**Background**

Survey and inspection crews watch power lines, pipelines and coasts from places without a runway. Multirotor drones bring their cameras home too soon. The crews need an electric VTOL fixed-wing camera drone: it rises and lands vertically, cruises on a wing, and carries a stabilised thermal and zoom camera and a separate payload.

**Goals**

- Cruise at 80 km/h for 180 minutes; short dashes at 150 km/h.
- Payload of 5 kg besides the camera; 3 g in flight with it on board.
- Cameras turn all round without a stop, and look from 25° above the horizon to straight down.
- Rigged and taken apart by the crew with hand keys. No piece longer than 2.2 m, so that it fits their vans.
- 60 aircraft a year, at a build cost of at most €15,000 each.

**Constraints**

- Take-off mass under 25 kg, the limit of the crews' licence class. Ready to fly with batteries and camera, but without payload: 17.7 kg.
- Rigged, it stands in a shelter bay 3.3 m wide, 2.4 m long and 0.7 m high, propellers in any position.
- At least 50 mm of ground clearance under everything but the feet, with the camera at any angle.
- Supply of 44.4 V nominal, which the crews' chargers and ground equipment already use.
- The payload carrier has four M4 screws on a rectangle of 80 × 16 mm.
- IP54. Air from −15 to +40 °C, in full sun.
- A second radio link, independent of the pilot's, must be able to stop all propulsion while the aircraft can still be steered.

---

**What three hours and a vertical start demand**

At 25 kg the aircraft weighs 245 N. Two 22.2 V, 36 Ah packs in series give the required 44.4 V and 1.6 kWh for 5.6 kg. Hovering on four 610 mm propellers takes about 4.3 kW, so a pure multirotor would last 1.6 / 4.3 h, or 22 minutes. At a lift-to-drag ratio of 15, a wing needs 16 N of thrust at 22 m/s. That is 360 W of useful power and about 600 W from the packs.

**Four rotors to rise, one propeller to cruise**

Tilting rotors would save the fifth motor, but each tilt joint must carry full thrust and must not jam in a transition. I choose four fixed lift rotors and a pusher, with no tilting joint.

Each lift rotor carries 61 N on average. Through a 0.29 m² disc that is 570 W ideal, and about 915 W at a figure of merit of 0.62: 1.9 N·m at 4,500 rpm. With the centre of gravity aft of the rotors' middle, the rear pair needs about 2.1 N·m. The motors give 2 N·m continuously and 4 at peak, so hover is for minutes. I design the mounts for 100 N per rotor, 1.6 times the weight in all. Each motor drives directly and runs on its own two ball bearings.

The pusher needs about 0.9 N·m in cruise at 5,000 rpm, against 1.8 rated. Its mount is designed for 80 N.

**Booms that clear the discs**

Booms at 550 mm from the centre line carry the rotors 1,300 mm apart. The rear disc then clears the wing by about 75 mm and the tail by 50 mm. An inverted-V tail joins the booms' ends and leaves the pusher's disc free.

Each boom's spine is a 25 × 25 × 1 mm square carbon tube. A round tube would need hollowed seats in every fitting; the square one gives the motor mounts flat sides. A front rotor at 100 N acts 635 mm ahead of the first wing bolt: 64 N·m. With the rear rotor at 100 N too, 60 N·m remain 40 mm behind that bolt, where an 8 mm hole for a lead weakens the top wall. That gives about 110 MPa before local concentration. The hole's edge can see about three times that, and the tube's laminate isn't specified, so its strength isn't shown: a drilled sample must carry this load before release, or the wall must grow.

Two M6 screws, 150 mm apart, hold each boom under the wing. One front rotor alone presses the boom against the wing at the front screw with 100 × 785 / 150 = 520 N, and pulls on the rear screw with 420 N. The same thrust twists the inner wing with 72 N·m, so three webs and two 0.4 mm carbon sheets form a closed box there.

A 12 mm adapter lifts each propeller, so that the blades pass 15 mm above the leg clamps. Without it only 3 mm would remain.

**A wing that comes off at the booms**

A 3.3 m span, the bay's limit, would cut induced drag by 18%, but leave nothing for handling. I take 2.99 m and 0.90 m² of wing. The outer panels part at the booms.

At 3 g an outer panel lifts about 195 N, 0.4 m from the seam: 80 N·m. A bent 20 × 3 mm tube of 7075-T6 carries it at 134 MPa. An 8 mm pin behind it stops the panel from twisting, and one M4 screw locks the panel.

**Skins for sixty a year**

Carbon-epoxy skins of 0.5 mm would save about 1.5 kg, but 18 shells would have to be laid up by hand for each aircraft. To hold the cost limit I first chose polycarbonate, 1.1 mm thick, formed over moulds, trimmed on a router and painted. Forming asks for shells without undercuts, so everything splits into an upper and a lower skin.

- Most ribs, and the frames, webs and trays, are routed from phenolic laminate. Tabs and slots set their places.
- Hollow or oddly shaped pieces, such as control surfaces, boom ribs and the camera ball, are sintered in PA12, which needs no tools. Long ones are split to fit the machine.
- Loaded fittings are milled, turned, bent or laser-cut from aluminium. The legs are 8 mm blades of 7075-T6.
- Carbon tubes, motors, controllers, servos, avionics and cameras are bought.

**Plastic that grows on carbon that hardly does**

I allow 40 K either way. From a boom's plug to its front motor, polycarbonate moves 675 mm × 70 × 10⁻⁶ × 40 = 1.9 mm against the spine. So the shell is tied to the spine only by two collars at the plug, and the motor wells are lengthened by 2 mm each way. Wing and tail spars are likewise bonded at one place and slide in their other ribs.

**Current, signals and a way to stop**

Hover draws 97 A. All five drives together can reach 350 A, and servos and avionics about 5 A more, within the packs' 360 A. Whether cold packs give that at −15 °C must be settled with their maker; if not, they must be warmed before flight. Heavy leads end in lugs screwed to a power board. Pairs run through the inner wing to a blind connector at each boom, then along the spine to controllers beside the motors, in the rotors' wash. The pusher's controller sits on a heat sink in the belly.

The main switch has an enable loop. The arming switch and a termination unit with its own mobile link lie in it in series, so either stops all five motors. The servos are fed from ahead of that switch and keep working.

**Steering at 150 km/h**

An aileron is 563 mm long and about 65 mm deep. At 1,060 Pa and a hinge-moment coefficient of 0.3 it needs 0.76 N·m. The servo gives 0.8 continuously and 2 at peak, through equal 18 mm arms. The smaller ruddervators need under 0.5 N·m from the same servo.

**A camera ball with no end stop**

The ball hangs under the nose in a yoke. A slip ring in the pan motor's bore lets it turn endlessly; a cable loop would need a stop. Tilt runs from 30° up to 90° down. Each camera also rolls on its own motor inside the closed ball.

A balance error of 5 mm on 0.4 kg takes 0.02 N·m; the tilt motor gives 0.05. The pan axis is vertical and carries no such moment in level flight, and each roll motor turns only about 0.1 kg. Four isolators of 2 N/mm under about 0.6 kg swing at 18 Hz, a quarter of the rotors' 75 Hz. The camera's lead crosses them in a slack loop.

**Closing the hull and still reaching inside**

Spars, frames and trays are bonded into the shells with the harness. Boards and the pusher's controller go in through two gasketed hatches, and the booms' sockets from below. Booms, tail and panels are built aside. In the field the order is booms, tail, panels, packs, hatch, propellers. Servos come out through covers underneath; the hinge rods are built in for good.

The payload block sits under the main spar, about 23 mm from the estimated centre of gravity. A 5 kg load moves the balance by 5 × 23 / 25, or 5 mm.

**Check against the brief**

- Ready-to-fly mass 17.7 kg: missed. I estimate 20.3 kg, largely the price of plastic skins with the webs they need. The skins must be 0.5 mm carbon-epoxy after all, with a plastic window for the satellite receiver and an outside antenna for the traffic receiver: 20.3 − 1.5 = 18.8 kg. Will the buyer accept the last 1.1 kg?
- 5 kg of payload under 25 kg: missed by 0.3 kg. The legal payload is about 4.7 kg. Carbon skins should cure this: 18.8 + 5 = 23.8 kg. As 18.8 kg is an estimate, the first aircraft must be weighed.
- 180 minutes at 80 km/h: missed. I estimate 130 to 160 minutes. Larger packs would add mass: will the buyer accept this, or give up payload for them?
- Dash at 150 km/h: to be tested.
- 3 g with payload: to be tested. The joiner has ample reserve, 134 MPa against about 500 at yield; the inner spars, which carry more moment, bonded joints and skins need a load test.
- Camera angles: met by the joints, with endless pan, 30° up and 90° down. A clear view 25° up is missed in some directions: the nose reaches into the picture straight ahead, and the hull and wing hide the view to the rear. A lower ball would need longer legs; will the buyer accept turning the aircraft side-on to high targets, where a boom and a front propeller still show in a wide picture?
- Hand keys, pieces under 2.2 m: met with hex keys of 2 to 5 mm, a 13 mm spanner and a coin; the longest, a boom, is 1.94 m.
- Shelter bay: met, 2.99 × 2.16 × 0.60 m with the front propellers pointing ahead.
- Ground clearance: 55 mm under the ball's rim at its worst tilt, but only unloaded. At 25 kg the isolators, booms and inner wing sag, which may use up the 5 mm to spare. That sag must be worked out, and the legs lengthened if it does.
- 44.4 V and payload screws: met, 2 × 22.2 V and four M4 on 80 × 16 mm.
- IP54 and temperature: to be tested. Gaskets, filters and room for growth are provided.
- Independent stop: met in the circuit; to be tested in flight. It needs a mobile network, which remote lines and coasts may lack; for those places a direct second radio must be added.
- €15,000: not costed. Routed frames and tool-free nylon pieces serve it; laying up 18 carbon shells by hand works against it. They must be costed before release; if they break the limit, the buyer must choose between cost and mass.
- 60 a year: not shown. That is 18 × 60 = 1,080 carbon shells, whose moulds and hours must be planned.

Two more weak spots stay open. The wing stalls near 64 km/h at 25 kg, which leaves 16 km/h below cruise. A 20° bank raises the stall to 64 / √cos 20°, or 66 km/h. So the autopilot must be set to bank no further at cruise speed or below, and to start the lift rotors under 72 km/h. A gust can still use up the last 6 km/h before they pull, so this guard needs a flight test at 25 kg, high above the ground. If it fails, the wing needs more area. And 15 mm between blades and leg clamps is little, so blade flexing needs a test. It must precede the first hover; if a blade dips too far, the adapter must grow.

The model that follows still has the plastic skins. Before carbon ones can be drawn, their laminate, the hatches' seals, the satellite receiver's window and the outside antenna have to be worked out. I hold the model's release for the drilled spine's load test, the sag at 25 kg, the stall guard's flight test, the blade test, the carbon skins and their costing.

design.py (build123d, millimetres) builds the pieces and their assembly, and ends with product, the parts list, where each made piece names the folder of its shop programs. Its other words: bodies: what moves as one, the first standing still; joins: how the copies of a body hold; joints: a tree, each at 0 in the pose drawn; loops: pins that close a linkage; cables: drawn only; order: each copy with the way it comes from, and how far; show: about six seconds of the product at work; yearly: how many are made in a year; spec: the ratings, loads, sizes and flows of such a product; drives: what moves each axis; tools: tool points with their payload; balances: it walks, flies, swims or balances. Part 1 of 6:

FILE: design.py
import functools
import math

from build123d import *

# x runs along the span, y toward the tail, z up from the floor. Copies are numbered from the +x side on, which is "right" as seen from ahead.

SKIN = 1.1
BOND = 0.08  # half the bond line between an upper and a lower skin
GLUE = 0.15  # bond line between a skin and what it lies on
LIP = SKIN + BOND  # the square land at a leading edge
TRAIL = 1.4  # half the thickness of a trailing edge; the adhesive that fills it is left out
PLATE, TRAY, WEB = 3, 2, 5  # ribs and frames, trays, what is left round a window
TAB, TAB_PLAY = 16, 0.2
THIN_WEB, TAPE, TAPE_LAP = 1.5, 0.3, 5  # webs along the span; the tape inside a seam and its lap on each skin
LEAD_IN, PLUG_PLAY = 0.5, 0.6
UPPER, LOWER = 1, -1
SIDES = (1, -1)
STEPS = 22  # steps between the points on a skin's section
CLEAR = {2: 2.4, 2.5: 2.9, 3: 3.4, 4: 4.5, 5: 5.5, 6: 6.6}  # clearance holes
COUNTERSINK = 6.9  # for M3, ISO 10642: the head lies just under the face
PILOT = {2.2: 1.7}  # for tapping screws

# ---- Wing
SPAN = 2990
SEAM_X, SEAM_GAP = 554, 0.6
WING_Y, WING_Z = -30, 338  # leading edge at the seam
ROOT_CHORD, TIP_CHORD, PANEL = 330, 210, 870
DIHEDRAL, DROOP, INCIDENCE = 6, 0.5, 3.6
FOIL = {UPPER: (0.096, 0.34, 2, 1), LOWER: (0.032, 0.15, 3, 5)}  # height and place of the crest in chords, fullness of the nose, straightness of the rear
HINGE_SHARE, HINGE_Z = 0.75, 5  # the hinge line is square to the ribs
HINGE_Y = HINGE_SHARE * ROOT_CHORD
WING_RIBS = (231.5, 513.5, 800.5)  # the aileron's inner end, the servo, the aileron's outer end
PANEL_WEBS = ((78, 1), (142, 2), (208, 2))  # behind the root's leading edge, and the rib that each runs to
BOX_WEB_YS, DOUBLER, DOUBLER_XS, DOUBLER_YS = (31, 113, 183), 0.4, (131, 527.5), (23, 191)  # the inner wing's torsion box
TRAILING_WEB_YS = (228, 268)  # they part the flat skins behind it into bays that stay smooth in the sun
TIP_SHAPE = ((0, 1), (0.36, 0.95), (0.64, 0.82), (0.86, 0.6), (0.97, 0.34), (1, 0.18))  # share of the tip's length, share of its section

# ---- Spars and field joint
SPAR_AT, REAR_SPAR_AT, TIP_SPAR_AT = (125, 8), (223, 6), (104, 4.5)  # behind the leading edge and over the chord at the seam
INNER_SPAR_D, OUTER_SPAR_D, REAR_SPAR_D, TIP_SPAR_D = 25, 22, 10, 12
JOINER_D, JOINER_WALL, JOINER_RADIUS, JOINER_IN, JOINER_OUT = 20, 3, 140, 210, 170
TWIST_PIN_D, TWIST_PIN_RADIUS, TWIST_PIN_IN, TWIST_PIN_OUT = 8, 40, 20, 60
TWIST_SLOT, REAR_SPAR_BOSS = (22, 10, 8.2), (15, 40)  # depth, length along the chord and height; diameter and reach from the seam
REAR_SPAR_END = TWIST_SLOT[0] + 2  # a wall between slot and tube keeps water out of the fuselage
SPAR_SETBACK = 8  # spar tubes end clear of the joiners' bends
INNER_SPAR, OUTER_SPAR, INNER_REAR_SPAR, OUTER_REAR_SPAR, TIP_SPAR = 540, 520, 420, 800, 585
JOINT_SIZE, JOINT_ARM, JOINT_SOCKET = 30, 90, 80
ROOT_RIB_AT, INNER_RIB_AT = -432, -225  # along the inner spar from the seam
BOOM_RIB, PANEL_RIB = 26, 12
TONGUE_Y, TONGUE_Z, TONGUE = 26, 2, (22, 13, 6)
LOCK_X, LOCK_SEAT, LOCK_INSERT = -13, 10, -3
WING_PLUG_Y, WING_PLUG_Z, WING_PLUG = 46, -2, (20, 12, 7)

# ---- Fuselage and inner wing, one blended body
NOSE_Y, NOSE_Z, STERN_Y = -600, 277, 440
BODY_PLAN = [  # x, nose y, nose z, rear y, rear z, how far the shape has turned from fuselage to wing in %
    (0, NOSE_Y - 1, NOSE_Z, STERN_Y, NOSE_Z, 0),
    (16, -598, NOSE_Z, STERN_Y, NOSE_Z, 0),
    (33, -585, NOSE_Z, STERN_Y, NOSE_Z, 0),
    (50, -560, 280, STERN_Y, 280, 0),
    (66, -520, 283, STERN_Y, 283, 0),
    (79, -465, 286, 438, 286, 0),
    (89, -398, 288, 428, 288, 5),
    (97, -322, 290, 410, 288, 15),
    (104, -245, 291, 392, 286, 30),
    (115, -172, 293, 372, 282, 50),
    (134, -116, 294, 351, NOSE_Z, 72),
    (164, -82, 296, 332, NOSE_Z, 90),
    (208, -66, 300, 320, NOSE_Z, 100),
    (272, -58, 308, 315, 287, 100),
    (352, -50, 317, 311, 296, 100),
    (448, -41, 327, 305, 306, 100),
    (SEAM_X, WING_Y, WING_Z, 299, 317, 100)]
BODY_DEPTH = [  # for each row above: height of the back, depth of the belly, and the stern's opening above and below
    (99, 40, 46, 16), (99, 40, 45, 16), (99, 40, 40, 16), (94, 43, 27, 13), (86, 46, 9, 5), (75, 48, 0, 0), (64, 47, 0, 0), (55, 46, 0, 0), (51, 42, 0, 0),
    (47, 37, 0, 0), (45, 27, 0, 0), (43, 18, 0, 0), (41, 14, 0, 0), (39, 13, 0, 0), (38, 12, 0, 0), (36, 11, 0, 0), (32, 11, 0, 0)]
HULL = {UPPER: (0.42, 2, -0.1), LOWER: (0.34, 3.4, -0.6)}  # place of the crest, fullness of the nose, straightness of the rear
HATCHES = {"battery": (88, -360, 70, 70, 20), "avionics": (55, 130, 410, 25, 25)}  # half width, front, rear, their corner radii
HATCH_FASTENERS = {"battery": [(0, -352), *[(side * 82, y) for y in (-235, -130, -30) for side in SIDES], (0, 62)],  # captive quarter-turn studs
                   "avionics": [(0, 137), *[(side * 48, y) for y in (215, 325) for side in SIDES], (0, 403)]}  # screws
HATCH_HOLES = {"battery": CLEAR[4], "avionics": CLEAR[3]}
STUD_D, STUD_HEAD, STUD_PIN, STUD_WASHER, STUD_RETAINER = 3, (9, 1.8), (1.2, 4), (9, 4.3, 0.8), (5.6, 2.3, 0.6)
STUD_DETENT = 0.3  # the pin clicks so far into the cam
RECEPTACLE, RECEPTACLE_TOP, RECEPTACLE_CAM, RECEPTACLE_BOSS = (6.4, 5), 2.1, 1.6, (9, 8)  # its top and its boss's end lie so far under the outside
SILL_SPLIT, SILL_GAP = -80, 1.5  # the long sill is two halves that fit the sintering chamber; sealant fills the gap that takes up their lengths' error
HATCH_GAP, SILL, SILL_OUT, SILL_IN, SILL_FEET = 0.4, 5, 5, 9, {"battery": 322, "avionics": 300}  # the foot: where a sill is cut off on the steep flank
GASKET, GASKET_IN, GASKET_SQUEEZE, SEAL_WASHER = (2.5, 2), 0.8, 0.6, 0.5
BEZEL_D, BEZEL_PLAY, BEZEL_LENGTH, LENS_D, BEZEL_Y = 21, 0.06, 20, 14, -604
NOSE_BLOCK_YS, NOSE_BLOCK_HALF, NOSE_BLOCK_BROW = (-590, -570), 20, 294
PITOT_Z, PITOT_D, PITOT_Y, PITOT_LENGTH = 307, 4, -592, 200
PITOT_SLOT, PITOT_SLOT_Y = (4.4, 8.5), -579.5  # where the tube leaves the sloping nose
STATIC_AT, STATIC_D, STATIC_BARB = (88, -352), 3, 8  # a flush port in each flank

# ---- Inside the fuselage
NOSE_FRAME_Y, BATTERY_FRAME_Y, REAR_FRAME_Y, FIREWALL_Y, FIREWALL_LAP = -400, -66, 300, STERN_Y - 0.5, 18
FLOOR_Z, DECK_Z = 246, 268  # undersides of the front trays and of the avionics tray
BED = 4  # the battery tray, which also carries the payload; its top is level with the power tray's
BED_Z = FLOOR_Z + TRAY - BED
KEEL_X, KEEL_TOP, KEEL_WINDOW = 76, ((-335, 266), (-200, 286)), (32, 268)  # inner face; y and z of the upper edge, and of the way for the wing's power wires
KEEL_HOLE, KEEL_HOLE_YS, KEEL_HOLE_Z = 22, (-226, -194, -162, -130, -98, -36, -6), 262
FLOOR_HALF, DECK_HALF = KEEL_X - GLUE, 55
NOSE_TABS, BATTERY_TABS, POWER_TABS, DECK_TABS, STERN_TABS = 28, 22, 50, 35, 27  # x of the trays' tabs
PACK, PACK_Y, PACK_PAD, PACK_PAD_XS = (72, 215, 86), -176, (30, 166, 3), (20, 56)
PACK_STOP_Y, PACK_STOP_TOP, PACK_STOP_TAB = -286, 272, (258, 10)  # the front stop; height and width of its tabs in the keels
SHELF_Z, SHELF, SHELF_TABS = 326, (56, 64), 16  # on the nose frame
CARGO_BLOCK, CARGO_BOLTS, CARGO_LEDGE = (100, 250), (80, 16), (44, 3)  # width and top, four M4, the tongues on the spar frames
STRAP_YS, STRAP_WIDTH, STRAP = (-230, -122), 20, 1.5
STANDOFF = 8
POWER_BOARD, POWER_BOARD_Y, POWER_BOARD_HOLES = (140, 76, 2.4), 18, (130, 66)
REGULATOR_BOARD, REGULATOR_BOARD_Y, REGULATOR_BOARD_HOLES = (82, 116, 1.6), 236, (72, 106)
POWER_TERMINALS = {"battery": (8, -90, (24, 16), (-24, 16)), "right wing": (5, 0, (46, 4), (46, 24)), "left wing": (5, 180, (-46, 4), (-46, 24)),
                   "pusher": (5, 90, (9.5, 2), (-9.5, 2))}  # thread, the way that the lugs point, plus, minus
TERMINALS, TERMINAL_HEIGHT, TERMINAL_THREAD = {8: (16, 6), 5: (10, 4)}, 9.5, 8.5  # square blocks, by thread: width, rows of pins
TERMINAL_PIN, TERMINAL_PITCH, TERMINAL_HOLE = (1, 1, 3.5), 2.54, 1.6
CABLE_LUGS = {8: (8.4, 13, 2, 30, 7.5, 5.5, 11), 5: (5.3, 9.5, 1.7, 23, 5.5, 3.8, 8)}  # hole, the palm's width and thickness, length, the barrel's diameter, bore and length
POWER_PLUGS = {"right feed": (53, -9), "left feed": (41, -9), "standby": (31, -28), "sense": (63, -18), "lamp": (-41, -12)}  # standby: battery plus from ahead of the main switch
REGULATOR_X, REGULATOR_ROWS = 35, {"5 V": -34, "aileron": -12, "ruddervator": 10, "termination": 32, "12 V": 32}  # the converters' plugs along both edges; of the last two, one is on each side
REGULATOR_PLUGS = {"right feed": (19, -51), "left feed": (-19, -51), "signals": (0, -52), "switch": (0, 52)}
AUTOPILOT, AUTOPILOT_Y = (84, 44, 30), 150
GNSS, GNSS_AT = (40, 16), (0, -377)
ADSB, ADSB_AT = (24, 36, 12), (40, 322)
RADIO, RADIO_AT, RADIO_FAN = (48, 56, 18), (-34, -352), (30, 10)
GIMBAL_PLUG, GIMBAL_PLUG_AT = (6, 5, 12), (-14, 261)  # x and z on the radio's back; it passes through the grommet
GIMBAL_PLUG_WAY = (12, 8)  # a notch in the packs' front stop
TERMINATOR, TERMINATOR_AT = (44, 52, 16), (34, -352)
AIRSPEED, AIRSPEED_AT = (14, 18, 12), (0, -345)
CONTACTOR, CONTACTOR_AT = (52, 28, 28), (14, -50)
BATTERY_PLUG, BATTERY_PLUG_AT = (16, 30, 18), (58, -37)
LAMP_AT, LAMP_D, LAMP_BEZEL, LAMP_LENS, LAMP_BARREL = (0, 95), 8, (10, 1.5), 5, 18  # on the bridge between the hatches; it is lit while the motors are live
LAMP_SEAT_DEPTH, LAMP_DOME = 2, 1  # of the lens
SWITCH_X, SWITCH_D, SWITCH_BARREL, SWITCH_SEAL, SWITCH_SQUEEZE = 20, 12, 18, 1, 0.2  # beside the lamp: the arming switch on the right, the avionics switch on the left
VENT, VENT_AT, INLET_FILTER = (8, 60), (25, -170), (20, 70, 3)
OUTLET_X, OUTLET_Y, OUTLET_FILTER = (56, 79), 433, 5  # beside the firewall
GIMBAL_GROMMET, LEAD_GROMMET = (12, 8, 16, 2), (8, 5, 12, 1.8)  # hole, bore, flange and its thickness; the silicone that seals each lead in is left out

# ---- Pusher
THRUST_Z, PUSHER_ESC_Y = 292, 350
SINK, SINK_FINS, SINK_FIN, SINK_GAP, SINK_WINDOW = (48, 76, 3), 7, (1.5, 56, 11), 4, (38, 64)  # the controller's heat sink in the belly
PUSHER_D, PUSHER_LENGTH, PUSHER_BOLTS, PUSHER_SHAFT = 60, 46, 30, 8
CROSS_HOLES, PHASE_WAY, PHASE_SLOT, PUSHER_SEAT, PUSHER_HUB = (74, 18), 15.5, (16, 6.6), 53, 14
PUSHER_BLADE = ((10, 20, 34, 9), (45, 33, 44, 6), (95, 39, 31, 4.5), (150, 33, 21, 3.2), (200, 23, 16, 2), (228, 10, 14, 1.2))  # radius, chord, angle, thickness

# ---- Booms
BOOM_X, BOOM_Z = 550, 289  # z: the seam between the shells
LIFT_YS = (-620, 680)
BOOM_ROWS = [  # y, half width, height above the seam, depth below it, fullness of the top
    (-705, 5, 5, 4, 2.5), (-703, 13, 11, 8, 2.5), (-696, 24, 19, 12, 2.5), (-682, 35, 27, 16, 3.5), (-660, 45, 28, 18, 6), (-630, 50, 28, 18, 7), (-595, 50, 28, 18, 7),
    (-555, 43, 28, 18, 5), (-515, 34, 28, 18, 3.8), (-470, 24.5, 27, 18, 2.5), (-430, 24.5, 27, 18, 2.5), (-370, 24.5, 27, 18, 2.5), (-300, 24.5, 27, 18, 2.5), (-235, 24.5, 27, 18, 2.5),
    (-185, 24.5, 27, 18, 2.5), (-152, 24.5, 27, 18, 2.5), (-130, 24.5, 27, 18, 2.5), (-122, 24.5, 27, 18, 2.5), (-112, 24.5, 44, 18, 5.5), (-102, 24.5, 44, 18, 6), (-80, 24.5, 44, 18, 6), (-56, 24.5, 44, 18, 6), (-34, 24.5, 43, 18, 5),
    (-12, 24.5, 35, 18, 4), (20, 24.5, 32, 18, 4), (70, 24.5, 31, 18, 4), (140, 24.5, 28, 18, 4), (220, 24.5, 26, 18, 4), (290, 24.5, 23, 18, 3.5), (335, 24.5, 27, 18, 2.5), (385, 24.5, 27, 18, 2.5),
    (455, 24.5, 27, 18, 2.5), (510, 24.5, 27, 18, 2.5), (565, 33, 28, 18, 3.8), (615, 43, 28, 18, 5), (660, 49, 28, 18, 7), (705, 49, 28, 18, 7), (750, 39, 28, 18, 5), (805, 26, 26, 18, 3),
    (875, 24, 23, 18, 2.5), (950, 23.5, 21, 17, 2.5), (1025, 22.5, 19, 16, 2.5), (1095, 21, 18, 13, 2.5), (1155, 18, 16, 10, 2.5), (1198, 14, 13, 8, 2.5), (1220, 10, 10, 7, 2.5), (1233, 8, 8, 6, 2.5), (1235, 3, 3, 2.5, 2.5)]
KEEL_FULLNESS, PLAIN_ROW = 2.6, 11
BOOM_DRAFT, BOOM_END_DRAFT = 3, 6  # on the upper shell's sides and ends
TUBE, TUBE_CORNER, TUBE_TOP, TUBE_Y, TUBE_LENGTH = 25, 2.5, 12, -650, 1680  # the spine
WELL_GROWTH, CONE_GROWTH = 2, 3.5  # the shell's room each way along the spine for 40 K of heat or cold, at the motors and at the tail's bosses
SADDLE_YS, SADDLE_X, SADDLE_TOP, SADDLE_LENGTH = (15, 165), -9, 21, 16  # the two bolts to the wing
BUSH_D, BUSH_LENGTH, BUSH_FLANGE, BOOM_WASHER = 12, 25.5, (20, 8), (18, 6.4, 1.6)  # the wing's rib is clamped between flange and washer, ISO 7093
CROSS_BOLT_HOLE, SADDLE_BOLT_Z, MOUNT_BOLT_YS, MOUNT_BOLT_DROP = 3.2, -0.5, (0, 70), 8  # M3 through the spine
FORMER_YS, DRAIN_YS, DRAIN_D = (-290, -175), (-345, -230, -10, 55, 100, 850), 6  # between the clamps' formers
CONE_Y, CONE_SLEEVE = 800, (16, 2.2)  # the ring seam ahead of the tail cone; length and wall of the sleeve behind it
BOOM_PLUG_Y, BOOM_SOCKET, BOOM_SOCKET_Z = 55, (16, 30, 20), 24
PLUG_EARS, PLUG_EAR, PLUG_EAR_Z, SOCKET_EAR_Z = 39, (7, 2), -6, 12  # two M3 in each half; the faces that the ears lie on, over the mating face
SOCKET_ROOM, PLUG_COLLAR = (26, 21), (10, 8)  # the wires' room over the socket; width of a collar's table, and its length
WIRE_Z, WIRE_XS, TAIL_WAY_Z = 17.5, (3.5, 8.2, 11.5), 6  # power and data run over the spine, the ruddervator's lead inside it

# ---- Lift drives
MOTOR_D, MOTOR_HEIGHT, MOTOR_BOLTS, MOTOR_SHAFT, WELL_D = 76, 27, 54, 10, 80
BELL_SKIRT = 6.5  # over the motor's base: the phase leads pass under it
MOUNT, MOUNT_YS, MOUNT_LEG, MOUNT_LEG_END = (49, 3), (-25, 114), (2.4, 14), 80
MOUNT_WAIST, MOUNT_WAIST_Y = (17, 34, 8), 45  # a bight in each edge, between motor and controller
ESC, ESC_Y, ESC_EARS = (30, 64, 13), 96, 39  # their fins lie flush with the boom's top, in the rotor's wash
ESC_PLUG, ESC_BAY, ESC_COVER, PHASE_D = (17, 14, 8), ((25, 104), (16, 154)), 1.5, 4.2  # the bay's half width and reach from the motor, at the ears and at its end
HALL_D = 2  # the sensor's lead, beside the phase leads
ADAPTER_D, ADAPTER_HEIGHT, PROP_BOLTS, PROP_HUB, PROP_PLATE = 34, 12, 20, 7, 2  # the adapter holds the blades clear of the boom and the leg clamp
ADAPTER_CORE, ADAPTER_FLUTE = 16, 11  # the width across its four flutes, and their radius
LIFT_BLADE = ((11, 20, 8, 5), (45, 36, 19, 4.5), (100, 52, 16, 4), (170, 46, 11, 3.2), (240, 34, 8, 2.2), (290, 20, 7, 1.4), (305, 8, 6, 1))
PARKED = 16

# ---- Legs
CLAMP_YS, CLAMP_LENGTH, LINER, CLAMP_GAP, FORMER_PITCH = (-413, 415), 40, 1, 0.8, 30
CLAMP_TOP, CLAMP_SCREW_Z, CLAMP_EAR, JAW, JAW_BOTTOM = 38, 34.5, 5, 8, -40
CLAMP_BAND = (((CLAMP_EAR, 31), (16, 26.5), (24.5, 16), (28.2, 2)), ((28.2, 2), (25.8, -10), (19, -17.5), (11.5, -23)))  # over and under its crease
JAW_CORNER, JAW_POCKET_TOP, LEG_PLAY = 3.5, -24, 0.2
JAW_RIB = (11.5, 26, -36)  # height, distance apart and lower end of the ribs beside the bolts
LEG, LEG_CHORD, LEG_TOP, LEG_KNEE, RAKE, FOOT_RADIUS, LEG_ROUND = 8, 28, -22, 26, 85, 8, 3
LEG_BOLTS, LEG_BOLT_DROP, FLUTE = 14, 8.5, 2.5

# ---- Tail, an inverted V with a round apex
HEIGHT = 600
TAIL_Y, TAIL_CHORD, TAIL_SLOPE, APEX_RADIUS, TAIL_PANEL = 1035, 200, 30.5, 150, 488
TAIL_FOIL = (0.055, 0.3, 2, 1)
TAIL_HINGE_Y, TAIL_RIBS = 144, (52.5, 236, 427.5)
TAIL_SPAR_Y, TAIL_SPAR_D, TAIL_SPAR_END = 36, 12, 510
TAIL_REAR_SPAR_Y, TAIL_REAR_SPAR_D, TAIL_REAR_SPAR = 122, 8, (45, 500)
FOOT_ROWS = ((1022, 2, 3), (1032, 8, 11), (1055, 14, 17), (1090, 17, 20), (1135, 17, 20), (1175, 14, 19), (1205, 8, 12), (1218, 2, 3))  # y, half width, half height
FOOT_X, FOOT_Z, FOOT_PLUG = -7, 8, 16
TAIL_BOLT_YS, TAIL_BOSS_D, TAIL_BOSS_Z, TAIL_SEAT_Z = (1085, 1165), 10, 20, 23
TAIL_PLUG_Y, TAIL_PLUG, TAIL_PLUG_Z, TAIL_PLUG_LENGTH = 1125, (8, 12, 8), 15, 11
TAIL_TAPE_LENGTH = 418
TAIL_TAPE, TAIL_NOSE = 0.03, 0.04  # shares of the chord: how far the seam's tape laps, and where the ribs begin behind it
BRACKET, BRACKET_FLOOR, BRACKET_WALL, BRACKET_TAPER, BRACKET_DRAIN = 16, -6, 2, (3, 15), 3  # the channel under a tail foot: width, underside, and its taper behind the spine's end
SPIGOT, SPIGOT_WALL, SPIGOT_CHAMFER, BRACKET_THREAD = 40, 2.5, 1, 10

# ---- Control surfaces and their linkages, about the hinge line at the servo rib's outer face
COVE, FLAP_WALL, FLAP_EDGE, FLAP_PLAY, FLAP_GAP, HINGE_ROD = 6, 0.9, 0.9, 0.4, 1.5, 3  # play at the middle hinge, gap at both ends
WEB_Y = -12  # the web that closes the bay
AILERON_SPLIT = -30  # two halves that fit the sintering chamber
SERVO_Y, SERVO, SERVO_AXIS, SERVO_EARS = -62, (36, 12, 28), 9, 43
SERVO_TOP, SERVO_LUG, SERVO_POST, SERVO_PEG_Z, SERVO_PLUG = 8, 2, (8, 6.6, 7.5), 4.5, (9, 8, 4)  # the case's face outboard of the rib, its flat lugs, their posts
ARM, ARM_X, BALL, CHEEK, LINK_LENGTH = 18, 13, 9, 2, 18
COVER, COVER_Y, COVER_SCREWS, LUG = (100, 56), -71, 93, (18, 20, 6)
AILERON_RANGE, RUDDERVATOR_RANGE = 20, 25

# ---- Gimbal
GIMBAL_Y, BALL_Z, BALL_RADIUS, BALL_FLAT, BALL_WALL = -290, 125, 60, 48, 2
PAYLOAD_PLATE_Z, PAYLOAD_PLATE, POSTS, POST_D = 231, 2, (96, 52), 10
DAMPERS, DAMPER, DAMPER_CAP, CARRIER = (114, 92), (20, 12), 9, 3
DAMPER_WALL, DAMPER_NUT = 1.2, (8, 4.2)  # hollow, 2 N/mm each: the gimbal swings at 18 Hz, a quarter of the rotors' speed
DAMPER_CAP_PROFILE = ((11, 0), (11, 2.5), (9, 2.5), (9, 6), (6.5, DAMPER_CAP))
NECK_D, NECK_TOP, HOUSING_D = 55, 86, 47  # heights over the ball's centre
YOKE_IN, YOKE_OUT, YOKE_DEPTH, YOKE_ARCH, DISC_D, CAP, CAP_SCREWS = 50, 61.5, 44, 63.5, 53, 3.5, 43
FACE, FACE_RIM, FACE_Y, FACE_Z, FACE_RECESS, FACE_PLATE = (47, 78), 3.5, -54, -2, 0.8, 2.8
THERMAL_Z, THERMAL_WINDOW, ZOOM_Z, ZOOM_WINDOW, ZOOM_RING, GLASS = 18, 34, -22, 20, 31, 1.5
GIMBAL_MOTOR, GIMBAL_BORE, GIMBAL_BOLTS, GIMBAL_WALL = (36, 12), 13, 28, 2.5
ROTOR_SPIGOT, STATOR_PILOT, KEY_HOLE = (17, 1), 1.5, 5.5
CRADLE_Y, CRADLE_D, CAMERA, CAMERA_SCREW_YS = 37, 86, 30, (-18, -2)  # each camera rolls about its own line of sight, behind its window
HOLDER, HOLDER_HEIGHT = (35, 50, 3), 25  # aluminium angle: base, cheek and wall
CRADLE_RIB, CRADLE_RIB_REACH = (2, 6), 34  # on the cradle's back
GIMBAL_LEAD_Y, LEAD_LOOP, LEAD_NOTCH = 43, 87, 6  # the lead hangs in a loop behind the neck, down to this height, and rises through the plate's rear window
CONTROLLER, CONTROLLER_X = (8, 40, 22), -27
BACK_SCREWS, BACK_SEAL, BACK_SQUEEZE = (60, 42), (89, 81, 1), 0.3  # the ball's rear cap and its foam gasket
HOUSING_SCREW_Z, SLIP_FLANGE = 103.5, (18, 14, 2)  # the screws in the pan housing's sides; the slip ring's flange, across its flats and thick
IDLER = (10, 19, 5)  # bearing 6800
IDLER_BORED = IDLER[1] + 0.05  # room for the retaining compound
IDLER_SHOULDER, IDLER_SPIGOT = (12.4, YOKE_OUT - BALL_FLAT), (GIMBAL_MOTOR[0] + 0.5, 1.5)  # the spigot floats 0.5, so that the cap finds the motor's axis
IDLER_WAY, IDLER_BORE, IDLER_SLEEVE = 6.5, 6, (5, 3.6, 3.5)  # the cable's cross hole behind the cap, the stub's bore, the cross hole's lining

# ---- Antennas
ANTENNA_AT, ANTENNA_ANGLE, ANTENNA_ROOT, ANTENNA_D, ANTENNA_LENGTH = (100, -130), 32, 28, 10, 208
BELLY_POST_X, BELLY_LEAD_X, BELLY_POST_ANGLE, BELLY_POST, BELLY_POST_SCREWS = 71, 69, 30, (11, 26), 17


# ======== Surfaces

def steer(rows, s):
    """The row at s on the smooth curve that the rows steer; s counts rows from 0."""
    k = max(min(int(s), len(rows) - 2), 0)
    f = s - k
    before = rows[k - 1] if k else [2 * a - b for a, b in zip(rows[0], rows[1])]
    after = rows[k + 2] if k + 2 < len(rows) else [2 * a - b for a, b in zip(rows[-1], rows[-2])]
    weights = ((1 - f) ** 3, 3 * f ** 3 - 6 * f * f + 4, -3 * f ** 3 + 3 * f * f + 3 * f + 1, f ** 3)
    return [sum(w * v for w, v in zip(weights, column)) / 6 for column in zip(before, rows[k], rows[k + 1], after)]


def solve(miss, low, high):
    """Where miss passes through zero between low and high."""
    a, b = miss(low), miss(high)
    for _ in range(11):
        middle = (low + high) / 2
        m = miss(middle)
        low, a, high, b = (middle, m, high, b) if (m > 0) == (a > 0) else (low, a, middle, m)
    return low + (high - low) * a / (a - b)


def share(t):
    """The share of the chord at t, in short steps round the leading edge."""
    return t * t * (1 + t) / 2


def at_share(u):
    return solve(lambda t: share(t) - u, 0, 1)


def rise(u, top, end, crest, nose, rear):
    """Height of a skin over the chord line at the share u of the chord."""
    if u <= crest:
        return LIP + (top - LIP) * math.sqrt(1 - (1 - u / crest) ** nose)
    v = (u - crest) / (1 - crest)
    return top - (top - end) * v * v * (1 + rear) / (1 + rear * v)


HALF_BODY = [(*plan, *depth) for plan, depth in zip(BODY_PLAN, BODY_DEPTH)]
BODY_ROWS = [(-row[0], *row[1:]) for row in HALF_BODY[:0:-1]] + HALF_BODY
BODY_END = len(BODY_ROWS) - 1


def body_surface(s, t, half):
    """Fuselage and inner wing: s runs through the rows, t from the leading to the trailing edge."""
    x, y0, z0, y1, z1, wing, back, belly, above, below = steer(BODY_ROWS, s)
    shape = [a + (b - a) * wing / 100 for a, b in zip(HULL[half], FOIL[half][1:])]
    top, opening = (back, above) if half == UPPER else (belly, below)
    u = share(t)
    return Vector(x, y0 + (y1 - y0) * u, z0 + (z1 - z0) * u + half * rise(u, top, TRAIL + opening, *shape))


def row_at(x):
    return solve(lambda s: steer(BODY_ROWS, s)[0] - x, 0, BODY_END)


def chord_at(x):
    return ROOT_CHORD + (TIP_CHORD - ROOT_CHORD) * x / PANEL


def wing_surface(x, t, half):
    """The outer panel: x from its root, z = 0 on the chord plane."""
    chord = chord_at(x)
    return Vector(x, HINGE_Y + chord * (share(t) - HINGE_SHARE), half * rise(share(t), FOIL[half][0] * chord, TRAIL, *FOIL[half][1:]))


def tail_surface(x, t, half):
    return Vector(x, TAIL_CHORD * share(t), half * rise(share(t), TAIL_FOIL[0] * TAIL_CHORD, TRAIL, *TAIL_FOIL[1:]))


def boom_surface(s, t, half):
    """About the boom's centre line, z = 0 on the seam: s runs through the rows, t across from rim to rim."""
    y, wide, above, below, full = steer(BOOM_ROWS, s)
    high, full, draft = (above, full, math.tan(math.radians(BOOM_DRAFT))) if half == UPPER else (below, KEEL_FULLNESS, 0)
    across, up = math.cos(math.pi * t), abs(math.sin(math.pi * t))
    reach = (abs(across) ** full + up ** full) ** (-1 / full)
    z = (high - BOND) * reach * up
    return Vector((wide - draft * z) * reach * across, y, half * (BOND + z))


def outward(surface, s, t, half, step=1e-4):
    along = surface(s + step, t, half) - surface(s - step, t, half)
    across = surface(s, min(t + step, 1), half) - surface(s, max(t - step, 0), half)
    return (along.cross(across) * half).normalized()


def under(surface, s, t, half, depth, plate=None, thick=PLATE):
    """The point that lies depth beneath the outside; deeper where the square edge of a plate in that plane needs it."""
    normal = outward(surface, s, t, half)
    return surface(s, t, half) - normal * (depth + (thick / 2 * abs(normal.dot(plate.z_dir)) if plate else 0))


@functools.cache
def on_body(x, y, half):
    """The plane that touches the body over or under a point of the plan."""
    s = row_at(x)
    t = solve(lambda t: body_surface(s, t, half).Y - y, 0, 1)
    normal = outward(body_surface, s, t, half)
    return Plane(body_surface(s, t, half), x_dir=Vector(0, 1, 0).cross(normal), z_dir=normal)


def on_panel(surface, x, y):
    """The plane that touches a wing or tail panel from below."""
    t = solve(lambda t: surface(x, t, LOWER).Y - y, 0, 1)
    normal = outward(surface, x, t, LOWER)
    return Plane(surface(x, t, LOWER), x_dir=Vector(0, -1, 0).cross(normal), z_dir=normal)


def spread(first, last, count):
    return [first + (last - first) * k / count for k in range(count + 1)]


def stations(first, last):
    """Places for the sections of a loft through the rows, closer at its ends."""
    return [first, first + 0.15, *spread(first, last, round(2 * (last - first)))[1:-1], last - 0.15, last]


def curve(point, step=1e-3):
    """A spline through point(0) to point(1)."""
    ways = [(point(step) - point(0)) / (step * STEPS), (point(1) - point(1 - step)) / (step * STEPS)]
    return Edge.make_spline([point(t) for t in spread(0, 1, STEPS)], ways, parameters=list(range(STEPS + 1)), scale=False)


def lines(*points):
    return [Edge.make_line(a, b) for a, b in zip(points, points[1:])]


def foil_section(surface, s, half, depth, flat):
    """A skin's section at a depth. It ends plumb under the trailing edge; a flat one keeps to the section's plane."""
    trailing, last = surface(s, 1, half), under(surface, s, 1, half, depth)
    square = (surface(s + 0.01, 1, half) - surface(s - 0.01, 1, half)).cross(Vector(0, 0, 1))
    chordwise = trailing - surface(s, 0.999, half)
    reach = chordwise * ((trailing - last).dot(square) / chordwise.dot(square))

    def point(t):
        spot = under(surface, s, t, half, depth) + reach * t ** 8
        return Vector(trailing.X, spot.Y, spot.Z) if flat else spot
    return curve(point)


def skin_section(surface, s, half, flat=True, depths=(0, SKIN)):
    outer, inner = (foil_section(surface, s, half, depth, flat) for depth in depths)
    down = Vector(0, 0, -half * (LIP - BOND))
    return Wire([outer, *lines(outer @ 1, inner @ 1), inner, *lines(inner @ 0, inner @ 0 + down, outer @ 0 + down, outer @ 0)])


@functools.cache
def body_layer(half, depths=(0, SKIN)):
    """The layer of the body between two depths."""
    return Solid.make_loft([skin_section(body_surface, s, half, s in (0, BODY_END), depths) for s in stations(0, BODY_END)])


@functools.cache
def wing_skin(half):
    return Solid.make_loft([skin_section(wing_surface, x, half) for x in spread(0, PANEL, 6)])


def boom_arches(half, depth):
    """A boom shell's sections from nose to tail, close together where its shape changes."""
    places = [0]
    for k in range(len(BOOM_ROWS) - 1):
        plain = len({row[1:] for row in BOOM_ROWS[max(k - 1, 0):k + 3]}) == 1
        places += spread(k, k + 1, 1 if plain else min(max(round((BOOM_ROWS[k + 1][0] - BOOM_ROWS[k][0]) / 5), 4), 8))[1:]

    def point(s, t):
        spot, outer = under(boom_surface, s, t, half, depth), boom_surface(s, t, half)
        y = outer.Y + (depth if s == 0 else -depth) if s in (0, places[-1]) else spot.Y
        z = half * (BOND if t in (0, 1) else max(half * spot.Z, (BOND + half * outer.Z) / 2))
        lean = math.tan(math.radians(BOOM_END_DRAFT)) * (1 - 2 * s / places[-1]) ** 9
        return Vector(spot.X, y + lean * max(z - BOND, 0), z)
    return [curve(functools.partial(point, s)) for s in places]


def boom_sheet(half, depth):
    """One side of a boom shell's wall: its faces, and the points of its rim."""
    arches = boom_arches(half, depth)
    ends = [Face(Wire([arch, *lines(arch @ 1, arch @ 0)])) for arch in (arches[0], arches[-1])]
    faces = [*Shell.make_loft([Wire([arch]) for arch in arches], ruled=True).faces(), *ends]
    return faces, [arch @ 0 for arch in arches] + [arch @ 1 for arch in arches[::-1]]


@functools.cache
def boom_skin(half):
    (outside, outer_rim), (inside, inner_rim) = boom_sheet(half, 0), boom_sheet(half, SKIN)
    return Solid(Shell([*outside, *inside, Face(Wire.make_polygon(outer_rim), [Wire.make_polygon(inner_rim)])])).fix()


def boom_ring(depth, s=PLAIN_ROW):
    """The boom's whole section at a depth, as a face in x and z."""
    points = [under(boom_surface, s, t, half, depth) for half in (UPPER, LOWER) for t in spread(0.02, 0.98, STEPS)[::half]]
    return Face(Wire([Edge.make_spline([(p.X, p.Z) for p in points], periodic=True)]))


def boom_row(y):
    return solve(lambda s: steer(BOOM_ROWS, s)[0] - y, 0, len(BOOM_ROWS) - 1)


def boom_core(depth, first, last, count=8):
    """All that lies deeper than a depth in a length of the boom."""
    return Solid.make_loft([(Pos(0, y, 0) * FORWARD * boom_ring(depth, boom_row(y))).outer_wire() for y in spread(first, last, count)])


def tape_section(surface, s, longest):
    """The corners of a section through the tape inside the seam at t = 0."""
    reach = lambda half: min(solve(lambda t: abs(surface(s, t, half).Z - surface(s, 0, half).Z) - TAPE_LAP, 0, 0.3), longest)
    side = lambda depth: [under(surface, s, t, half, depth) for half in (UPPER, LOWER) for t in spread(0, reach(half), 3)[::-half]]
    return side(SKIN + BOND) + side(SKIN + BOND + TAPE)[::-1]


def seam_tape(surface, places, square, longest):
    """Glass-fibre tape that laps both skins; its ends are cut square to an axis."""
    def section_(s):
        points = tape_section(surface, s, longest)
        middle = sum(points, Vector()) / len(points)
        return Wire.make_polygon([p - square * (p - middle).dot(square) * (s in (places[0], places[-1])) for p in points])
    return Solid.make_loft([section_(s) for s in places])


# ======== Outlines of ribs and frames

def rib_edges(surface, plane, span, shares=(0.012, 0.88), depth=SKIN + GLUE):
    """The upper and lower edge of a rib, as points in its plane; span is where to seek the plane along the surface."""
    def point(t, half):
        s = solve(lambda s: plane.to_local_coords(under(surface, s, t, half, depth, plane)).Z, *span)
        return tuple(plane.to_local_coords(under(surface, s, t, half, depth, plane)))[:2]
    return [[point(t, half) for t in spread(at_share(shares[0]), at_share(shares[1]), 16)] for half in (UPPER, LOWER)]


def frame_plane(y):
    return Plane((0, y, 0), x_dir=(1, 0, 0), z_dir=(0, -1, 0))


def frame_edges(y, half_width, depth=SKIN + GLUE, square=True):
    """The upper and lower edge of a frame across the fuselage, as points (x, z)."""
    def point(s, half):
        spot = lambda t: under(body_surface, s, t, half, depth, frame_plane(y) if square else None)
        found = spot(solve(lambda t: spot(t).Y - y, 0, 1))
        return found.X, found.Z
    edges = [[point(s, half) for s in spread(BODY_END / 2, row_at(half_width), 18)] for half in (UPPER, LOWER)]
    return [[(-x, z) for x, z in edge[:0:-1]] + edge for edge in edges]


def foil_edges(surface, s, depth, shares):
    """The upper and lower edge of a section, as points (y, z)."""
    return [[tuple(under(surface, s, t, half, depth))[1:] for t in spread(at_share(shares[0]), at_share(shares[1]), 16)] for half in (UPPER, LOWER)]


def web_edges(surface, y, places, depth):
    """The upper and lower edge of a thin web along the span, as points (x, z)."""
    def point(s, half):
        spot = lambda t: under(surface, s, t, half, depth, frame_plane(y), THIN_WEB)
        found = spot(solve(lambda t: spot(t).Y - y, 0, 1))
        return found.X, found.Z
    return [[point(s, half) for s in places] for half in (UPPER, LOWER)]


def outline(edges):
    top, bottom = edges
    return Face(Wire([Edge.make_spline(bottom), *lines(bottom[-1], top[-1]), Edge.make_spline(top[::-1]), *lines(top[0], bottom[0])]))


def hull_sections(first, last, half_width, depth):
    """Sections for a piece that lies against both shells from one y to another."""
    return [frame_plane(y) * outline(frame_edges(y, half_width, depth, False)) for y in spread(first, last, 3)]


def level(edge, x):
    (x0, z0), (x1, z1) = next((a, b) for a, b in zip(edge, edge[1:]) if a[0] <= x <= b[0])
    return z0 + (z1 - z0) * (x - x0) / (x1 - x0)


def window(edges, first, last, web=WEB, floor=-math.inf, ceiling=math.inf):
    """A lightening window that leaves a web along both edges."""
    lows, highs = [max(level(edges[1], x) + web, floor) for x in (first, last)], [min(level(edges[0], x) - web, ceiling) for x in (first, last)]
    with BuildSketch() as shape:
        Polygon((first, lows[0]), (last, lows[1]), (last, highs[1]), (first, highs[0]), align=None)
        fillet(shape.vertices(), min(8, round(0.4 * min(highs[0] - lows[0], highs[1] - lows[1], last - first), 1)))
    return shape.sketch


def windows_between(edges, first, last, web=3.5, post=6, pitch=70):
    """A row of windows in a thin web between two ribs."""
    posts = spread(first + post, last - post, round((last - first) / pitch))
    return [window(edges, a + post / 2, b - post / 2, web) for a, b in zip(posts, posts[1:])]


def half_lap(edges, at, width, half, lean=0):
    """A slot from the upper or lower edge to the middle, where a rib and a web cross."""
    with BuildSketch() as slot:
        with Locations(Pos(at, (level(edges[0], at) + level(edges[1], at)) / 2) * Rot(0, 0, lean) * Pos(0, half * 30)):
            SlotCenterToCenter(60, width, rotation=90)
    return slot.sketch


# ======== Places

def mirrored(place, own="x"):
    """The place of a copy on the other side; own is the axis across which the piece is its own mirror image."""
    plane, flip = Plane(place), lambda v: Vector(-v.X, v.Y, v.Z)
    return Plane(flip(plane.origin), x_dir=flip(plane.x_dir) * (-1 if own == "x" else 1), z_dir=flip(plane.z_dir) * (-1 if own == "z" else 1)).location


def both(*places, own="x"):
    return [*places, *(mirrored(place, own) for place in places)]


def ring(d, z=0):
    """Four places on a bolt circle, at 45 degrees."""
    return [Rot(0, 0, 45 + 90 * k) * Pos(d / 2, 0, z) for k in range(4)]


def corners(size, z=0):
    return [Pos(a * size[0] / 2, b * size[1] / 2, z) for a in SIDES for b in SIDES]


FLIP = Rot(180, 0, 0)
ACROSS = Plane.YZ.location  # z along x, x along y
FORWARD, AFT = Rot(90, 0, 0), Rot(-90, 0, 0)  # z toward the nose, z toward the tail
ON = (Align.CENTER, Align.CENTER, Align.MIN)
BELOW = (Align.CENTER, Align.CENTER, Align.MAX)

WING = Pos(SEAM_X + SEAM_GAP, WING_Y, WING_Z) * Rot(0, DROOP, 0) * Rot(-INCIDENCE, 0, 0)
SPAR, REAR_SPAR = (Pos((WING * Pos(0, *at)).position) * Rot(0, -DIHEDRAL, 0) for at in (SPAR_AT, REAR_SPAR_AT))
SPAR_Y = SPAR.position.Y
SPAR_JOINT = Pos(0, SPAR_Y, SPAR.position.Z - SPAR.position.X * math.tan(math.radians(DIHEDRAL)))
SPAR_FRAME_YS = [SPAR_Y + way * (JOINT_SIZE + PLATE) / 2 for way in (-1, 1)]
LOCK, WING_JACK = SPAR * Pos(LOCK_X, TONGUE_Y, 0), SPAR * Pos(0, WING_PLUG_Y, WING_PLUG_Z)
BOOM = Pos(BOOM_X, 0, BOOM_Z)
BUSHES = [BOOM * Pos(SADDLE_X, y, SADDLE_TOP) for y in SADDLE_YS]
BOOM_JACK = BOOM * Pos(SADDLE_X, BOOM_PLUG_Y, BOOM_SOCKET_Z)
EARS = [Pos(0, way * PLUG_EARS / 2) for way in (-1, 1)]
SPINE_END = TUBE_Y + TUBE_LENGTH
APEX = Pos(0, TAIL_Y, HEIGHT - TAIL_FOIL[0] * TAIL_CHORD - APEX_RADIUS)
TAIL = APEX * Rot(0, TAIL_SLOPE, 0) * Pos(0, 0, APEX_RADIUS)  # the right panel: x runs down it from the end of the apex
AILERON_LINK = Pos(WING_RIBS[1] + PLATE / 2, HINGE_Y, HINGE_Z)
TAIL_LINK = Pos(TAIL_RIBS[1] + PLATE / 2, TAIL_HINGE_Y, 0)
COVER_AT = Pos(ARM_X - 1.25, COVER_Y, 0)
GIMBAL = Pos(0, GIMBAL_Y, BALL_Z)
NOSE = Pos(0, BEZEL_Y, NOSE_Z) * AFT
PITOT = Pos(0, PITOT_Y, PITOT_Z) * AFT
ANTENNA_FOOT = on_body(*ANTENNA_AT, LOWER)
ANTENNA = Pos(ANTENNA_FOOT.origin) * Rot(0, 180 - ANTENNA_ANGLE, 0)
BELLY_POSTS = both(Pos(BELLY_POST_X, GIMBAL_Y, PAYLOAD_PLATE_Z), own="y")
LEAD_WAYS = [on_body(0, GIMBAL_Y + GIMBAL_LEAD_Y, LOWER).location, *both(on_body(BELLY_LEAD_X, GIMBAL_Y, LOWER).location)]
BELLY_STRUT = Rot(0, 180 - BELLY_POST_ANGLE, 0)
POST_PLACES = [Pos(0, GIMBAL_Y, 0) * place for place in corners(POSTS)]
STATIC_PORTS = both(on_body(*STATIC_AT, UPPER).location)
LAMP_SEAT, SWITCH_SEATS = on_body(*LAMP_AT, UPPER).location, both(on_body(SWITCH_X, LAMP_AT[1], UPPER).location)
CARGO_SEATS = [on_body(place.position.X, SPAR_Y + place.position.Y, LOWER).location for place in corners(CARGO_BOLTS)]
HEAT_SINK = on_body(0, PUSHER_ESC_Y, LOWER).offset(-SKIN - 0.3).location


# ======== Fuselage and inner wing

def hatch_plan(name, grow=0):
    half, front, rear, front_radius, rear_radius = HATCHES[name]
    with BuildSketch() as plan:
        with Locations((0, (front + rear) / 2)):
            Rectangle(2 * (half + grow), rear - front + 2 * grow)
        fillet(plan.vertices().group_by(Axis.Y)[0], front_radius + grow)
        fillet(plan.vertices().group_by(Axis.Y)[-1], rear_radius + grow)
    return plan.sketch


def shell_holes(half):
    """The drilled holes of a fuselage shell: a place outside with its z pointing out, the diameter and the depth."""
    holes = [(NOSE * FLIP, BEZEL_D, BEZEL_LENGTH + 4)]
    over = lambda place, lift=4: Pos(on_body(place.position.X, place.position.Y, half).origin) * (Rot(0, 0, 0) if half == UPPER else FLIP) * Pos(0, 0, lift)
    if half == UPPER:
        holes += [(seat * Pos(0, 0, 2), d + 0.2, 6) for seat, d in zip((LAMP_SEAT, *SWITCH_SEATS), (LAMP_D, SWITCH_D, SWITCH_D))]
        holes += [(over(place), 11, 9) for place in both(*BUSHES)] + [(place, 8, 12) for place in both(LOCK * Pos(0, 0, 26))]
        holes += [(place * Pos(0, 0, 2), STATIC_D + 0.1, 5) for place in STATIC_PORTS]
    else:
        holes += [(over(place), BUSH_FLANGE[0] + 3, 9) for place in both(*BUSHES)] + [(over(place), POST_D + 1.5, 9) for place in POST_PLACES]  # filled with sealant
        holes += [(place * Pos(0, 0, 2), CLEAR[5], 5) for place in CARGO_SEATS]
        holes += [(place * Pos(0, 0, 2), size[0], 6) for place, size in zip(LEAD_WAYS, (GIMBAL_GROMMET, LEAD_GROMMET, LEAD_GROMMET))]
        holes += [(place, 8.2, 6) for place in both(ANTENNA_FOOT.offset(2).location)]
    return holes


def back_windows():
    """The openings under the hatches, and the pitot tube's slot."""
    return [*(hatch_plan(name).face() for name in HATCHES), (Pos(0, PITOT_SLOT_Y) * SlotOverall(*PITOT_SLOT[::-1], rotation=90)).face()]


def belly_windows():
    """Cooling air inlets, and the windows for the booms' sockets and the heat sink"""
    with BuildSketch() as plan:
        with Locations(*[(side * VENT_AT[0], VENT_AT[1]) for side in SIDES]):
            SlotOverall(VENT[1], VENT[0], rotation=90)
        with Locations(*[tuple(place.position)[:2] for place in both(BOOM_JACK)]):
            RectangleRounded(BOOM_SOCKET[0] + 3, PLUG_EARS + PLUG_EAR[0] + 2, 4)
        with Locations((0, PUSHER_ESC_Y)):
            RectangleRounded(*SINK_WINDOW, 5.5)
    return plan.sketch


def body_shell(half, openings):
    with BuildPart() as shell:
        add(body_layer(half))
        cutters = [place * Solid.make_cylinder(d / 2, depth, Plane.XY.offset(-depth)) for place, d, depth in shell_holes(half)]
        add(cutters + [Solid.extrude(face, (0, 0, HEIGHT)) for face in openings], mode=Mode.SUBTRACT)
    return shell.part


def make_upper_shell():
    return body_shell(UPPER, back_windows())


def make_lower_shell():
    return body_shell(LOWER, belly_windows().faces())


@functools.cache
def make_shell_tape():
    """From the nose block to the boom rib"""
    return seam_tape(body_surface, stations(row_at(NOSE_BLOCK_HALF + 6), row_at(SEAM_X - BOOM_RIB - 2)), Vector(1, 0, 0), at_share(0.011))


def make_left_shell_tape():
    return mirror(make_shell_tape(), Plane.YZ)


def hatch_seats(name, depth=0):
    return [on_body(x, y, UPPER).offset(-depth).location for x, y in HATCH_FASTENERS[name]]


def hatch(name):
    with BuildPart() as lid:
        add(body_layer(UPPER))
        extrude(hatch_plan(name, -HATCH_GAP), HEIGHT, mode=Mode.INTERSECT)
        with Locations(*hatch_seats(name)):
            Cylinder(HATCH_HOLES[name] / 2, 8, mode=Mode.SUBTRACT)
    return lid.part

def gasket(name, play=0):
    """A foam strip at its free height, which the hatch squeezes by 30%; with play, its groove."""
    with BuildPart() as strip:
        add(body_layer(UPPER, (SKIN - GASKET_SQUEEZE, SKIN - GASKET_SQUEEZE + GASKET[1])))
        extrude(hatch_plan(name, play - GASKET_IN) - hatch_plan(name, -GASKET_IN - GASKET[0] - play), HEIGHT, mode=Mode.INTERSECT)
    return strip.part


@functools.cache
def sill(name):
    """The ledge under a hatch's edge, with the gasket's groove and bosses for receptacles or inserts"""
    groove = gasket(name, 0.1)
    with BuildPart() as ledge:
        add(body_layer(UPPER, (SKIN + GLUE, SKIN + SILL)))
        with BuildSketch(Plane.XY.offset(SILL_FEET[name])):
            add(hatch_plan(name, SILL_OUT))
            with Locations(*HATCH_FASTENERS[name]):
                Circle(5.5)
            add(hatch_plan(name, -SILL_IN) - [Pos(at) * Face(Wire.make_circle(5.5)) for at in HATCH_FASTENERS[name]], mode=Mode.SUBTRACT)
        extrude(amount=HEIGHT, mode=Mode.INTERSECT)
        if name == "battery":
            with Locations(*hatch_seats(name, RECEPTACLE_TOP)):
                Cylinder(RECEPTACLE_BOSS[0] / 2, RECEPTACLE_BOSS[1] - RECEPTACLE_TOP, align=BELOW)
                Cylinder(RECEPTACLE[0] / 2, RECEPTACLE[1], align=BELOW, mode=Mode.SUBTRACT)
                Cylinder(RECEPTACLE[0] / 2 + LEAD_IN, RECEPTACLE_TOP, align=ON, mode=Mode.SUBTRACT)  # room for the stud's retainer
        else:
            with Locations(*hatch_seats(name, SKIN + 1)):
                Cylinder(3.8, SILL + 0.4, align=BELOW)
            with Locations(*hatch_seats(name)):
                Cylinder(2, 8, align=BELOW, mode=Mode.SUBTRACT)
        add(groove, mode=Mode.SUBTRACT)
    return ledge.part


def half_sill(way):
    with BuildPart() as half:
        add(sill("battery"))
        split(bisect_by=Plane((0, SILL_SPLIT + way * SILL_GAP / 2, 0), z_dir=(0, way, 0)))
    return half.part


def make_battery_hatch():
    return hatch("battery")


def make_avionics_hatch():
    return hatch("avionics")


def make_battery_sill():
    return half_sill(-1)


def make_battery_sill_extension():
    return half_sill(1)


def make_avionics_sill():
    return sill("avionics")


def make_battery_gasket():
    return gasket("battery")


def make_avionics_gasket():
    return gasket("avionics")


STUD_PIN_DEPTH = RECEPTACLE_CAM - STUD_DETENT + STUD_PIN[0] / 2


def make_hatch_stud():
    """As it stands locked, about the hatch's outside; a coin turns it."""
    seat, pin, groove = STUD_WASHER[2], -RECEPTACLE_TOP - STUD_PIN_DEPTH, STUD_RETAINER[2] + 0.1
    with BuildPart() as stud:
        with Locations((0, 0, seat)):
            Cylinder(STUD_HEAD[0] / 2, STUD_HEAD[1], align=ON)
            chamfer(stud.edges().group_by(Axis.Z)[-1], 1)
            Cylinder(STUD_WASHER[1] / 2 - 0.05, seat + SKIN, align=BELOW)
            Cylinder(STUD_D / 2, seat - pin + STUD_PIN[0], align=BELOW)
        with Locations((0, 0, -SKIN - groove)):
            add(tube(STUD_D + 1, STUD_RETAINER[1] - 0.1, groove), mode=Mode.SUBTRACT)
        with Locations(Pos(0, 0, pin) * ACROSS):
            Cylinder(STUD_PIN[0] / 2, STUD_PIN[1])
        with Locations((0, 0, seat + STUD_HEAD[1])):
            Box(1.6, STUD_HEAD[0], 1, align=BELOW, mode=Mode.SUBTRACT)
    return stud.part


def make_stud_washer():
    return tube(*STUD_WASHER)


def make_stud_retainer():
    """A split ring under the hatch, which snaps into the stud's groove."""
    with BuildPart() as ring_:
        add(tube(*STUD_RETAINER))
        Box(STUD_RETAINER[0], 0.4, 2 * STUD_RETAINER[2], align=(Align.MIN, Align.CENTER, Align.CENTER), mode=Mode.SUBTRACT)
    return ring_.part


def make_stud_receptacle():
    """The stud's pin passes its slot, turns under its cam and snaps into the detent; the cam's ramp and spring are left out"""
    (d, length), way = RECEPTACLE, STUD_PIN[1] + 0.6
    with BuildPart() as cup:
        Cylinder(d / 2, length, align=BELOW)
        with BuildSketch():
            Circle(STUD_D / 2 + 0.15)
            Rectangle(STUD_PIN[0] + 0.4, way - 0.3)
        extrude(amount=-RECEPTACLE_CAM, mode=Mode.SUBTRACT)
        with Locations((0, 0, -RECEPTACLE_CAM)):
            Cylinder(way / 2, length - RECEPTACLE_CAM - 0.8, align=BELOW, mode=Mode.SUBTRACT)
        with Locations(Pos(0, 0, -STUD_PIN_DEPTH) * ACROSS):
            Cylinder(STUD_PIN[0] / 2 + 0.02, way - 0.3, mode=Mode.SUBTRACT)
    return cup.part


def make_nose_bezel():
    with BuildPart() as bezel:
        Cylinder((BEZEL_D - BEZEL_PLAY) / 2, BEZEL_LENGTH, align=ON)
        chamfer(bezel.edges().filter_by(GeomType.CIRCLE), 0.8)
        Cylinder(LENS_D / 2, BEZEL_LENGTH, align=ON, mode=Mode.SUBTRACT)
    return bezel.part


def make_nose_block():
    """It holds the bezel and spreads a knock on it over both shells; its brow closes the pitot tube's slot from inside."""
    with BuildPart() as block:
        loft(hull_sections(*NOSE_BLOCK_YS, NOSE_BLOCK_HALF, SKIN + GLUE))
        with Locations(NOSE):
            Cylinder(BEZEL_D / 2 + 0.1, BEZEL_LENGTH, align=ON, mode=Mode.SUBTRACT)
        with Locations((0, BEZEL_Y + BEZEL_LENGTH - 0.5, NOSE_BLOCK_BROW)):
            Box(4 * NOSE_BLOCK_HALF, 40, 60, align=(Align.CENTER, Align.MIN, Align.MAX), mode=Mode.SUBTRACT)
        with Locations(PITOT):
            Cylinder(PITOT_D / 2 + 0.1, PITOT_LENGTH, align=ON, mode=Mode.SUBTRACT)
    return block.part


def make_nose_camera():
    with BuildPart() as camera:
        with Locations((0, 0, 2)):
            Cylinder(LENS_D / 2 - 0.05, BEZEL_LENGTH - 2, align=ON)
        with Locations((0, 0, 7)):
            Sphere(6.5)
        with BuildSketch(Plane.XY.offset(BEZEL_LENGTH)):
            RectangleRounded(19, 19, 3)
        extrude(amount=14)
    return camera.part


def tube(d, bore, length):
    with BuildPart() as stock:
        with BuildSketch():
            Circle(d / 2)
            Circle(bore / 2, mode=Mode.SUBTRACT)
        extrude(amount=length)
    return stock.part


def make_pitot_tube():
    return tube(PITOT_D, PITOT_D - 1, PITOT_LENGTH)


def make_static_port():
    """Its spigot ends flush with the skin's outside, at z = 0."""
    with BuildPart() as port:
        Cylinder(STATIC_D / 2, SKIN + STATIC_BARB, align=BELOW)
        with Locations((0, 0, -SKIN - GLUE)):
            Cylinder(4, 1, align=BELOW)
        Cylinder(0.5, SKIN + STATIC_BARB, align=BELOW, mode=Mode.SUBTRACT)
    return port.part


def spar(d, bore, length):
    """A carbon tube, ground 0.1 under its size and wound on a mandrel 0.1 over it, so that it takes a joiner."""
    with BuildPart() as stock:
        add(tube(d - 0.1, bore + 0.1, length))
        if d - bore > 3:
            chamfer([e for e in stock.edges().filter_by(GeomType.CIRCLE) if e.radius < bore / 2 + 0.1], 2 * LEAD_IN)
    return stock.part


def make_inner_spar():
    return spar(INNER_SPAR_D, JOINER_D, INNER_SPAR)


def make_inner_rear_spar():
    return spar(REAR_SPAR_D, TWIST_PIN_D, INNER_REAR_SPAR)


def joint_mouths():
    return both(Rot(0, -DIHEDRAL, 0) * Pos(JOINT_ARM, 0, 0) * ACROSS)


def make_spar_joint():
    slope = math.radians(DIHEDRAL)
    knee = JOINT_SIZE / 2 / math.cos(slope)
    low, high = ((JOINT_ARM * math.cos(slope) - way * JOINT_SIZE / 2 * math.sin(slope), JOINT_ARM * math.sin(slope) + way * JOINT_SIZE / 2 * math.cos(slope)) for way in (-1, 1))
    with BuildPart() as joint:
        with BuildSketch(Plane.XZ) as side:
            Polygon((0, -knee), low, high, (0, knee), (-high[0], high[1]), (-low[0], low[1]), align=None)
            fillet(side.vertices().filter_by_position(Axis.X, -1, 1), 40)
        extrude(amount=JOINT_SIZE / 2, both=True)
        with Locations(*joint_mouths()):
            Cylinder(INNER_SPAR_D / 2, JOINT_SOCKET, align=BELOW, mode=Mode.SUBTRACT)
        with Locations(FORWARD):
            Cylinder(CLEAR[5] / 2, JOINT_SIZE, mode=Mode.SUBTRACT)
    return joint.part


BOX_DEPTH = SKIN + 2 * BOND + DOUBLER


def inner_rib_plane(x):
    return Plane(SPAR * Pos(x, 0, 0) * ACROSS)


def inner_rib(x, windows, crossed=False):
    """A rib that the torsion box crosses is set back for the doublers and slotted for the webs."""
    plane = inner_rib_plane(x)
    middle = row_at(plane.origin.X)
    edges, deeper = (rib_edges(body_surface, plane, (middle - 1, middle + 1), (0.02, 0.92), depth) for depth in (SKIN + GLUE, BOX_DEPTH))
    if crossed:
        edges = [[low if DOUBLER_YS[0] - 20 < low[0] + SPAR_Y < DOUBLER_YS[1] + 30 else high for high, low in zip(*pair)] for pair in zip(edges, deeper)]
    with BuildPart() as rib:
        with BuildSketch():
            add(outline(edges))
            if crossed:
                add([half_lap(edges, y - SPAR_Y, THIN_WEB + 0.7, UPPER) for y in (*BOX_WEB_YS, *TRAILING_WEB_YS)], mode=Mode.SUBTRACT)
            Circle(INNER_SPAR_D / 2 + 0.05, mode=Mode.SUBTRACT)
            with Locations(tuple(plane.to_local_coords(REAR_SPAR.position))[:2]):
                Circle(REAR_SPAR_D / 2 + 0.05, mode=Mode.SUBTRACT)
            for first, last in windows:
                add(window(edges, first, last, WEB + 1), mode=Mode.SUBTRACT)
        extrude(amount=PLATE / 2, both=True)
    return rib.part


def make_root_rib():
    return inner_rib(ROOT_RIB_AT, ((-190, -130), (-122, -68), (-60, -24), (26, 82), (109, 127), (139, 167), (179, 196)))


def make_inner_rib():
    return inner_rib(INNER_RIB_AT, ((-122, -72), (-57, -20), (25, 81)), crossed=True)
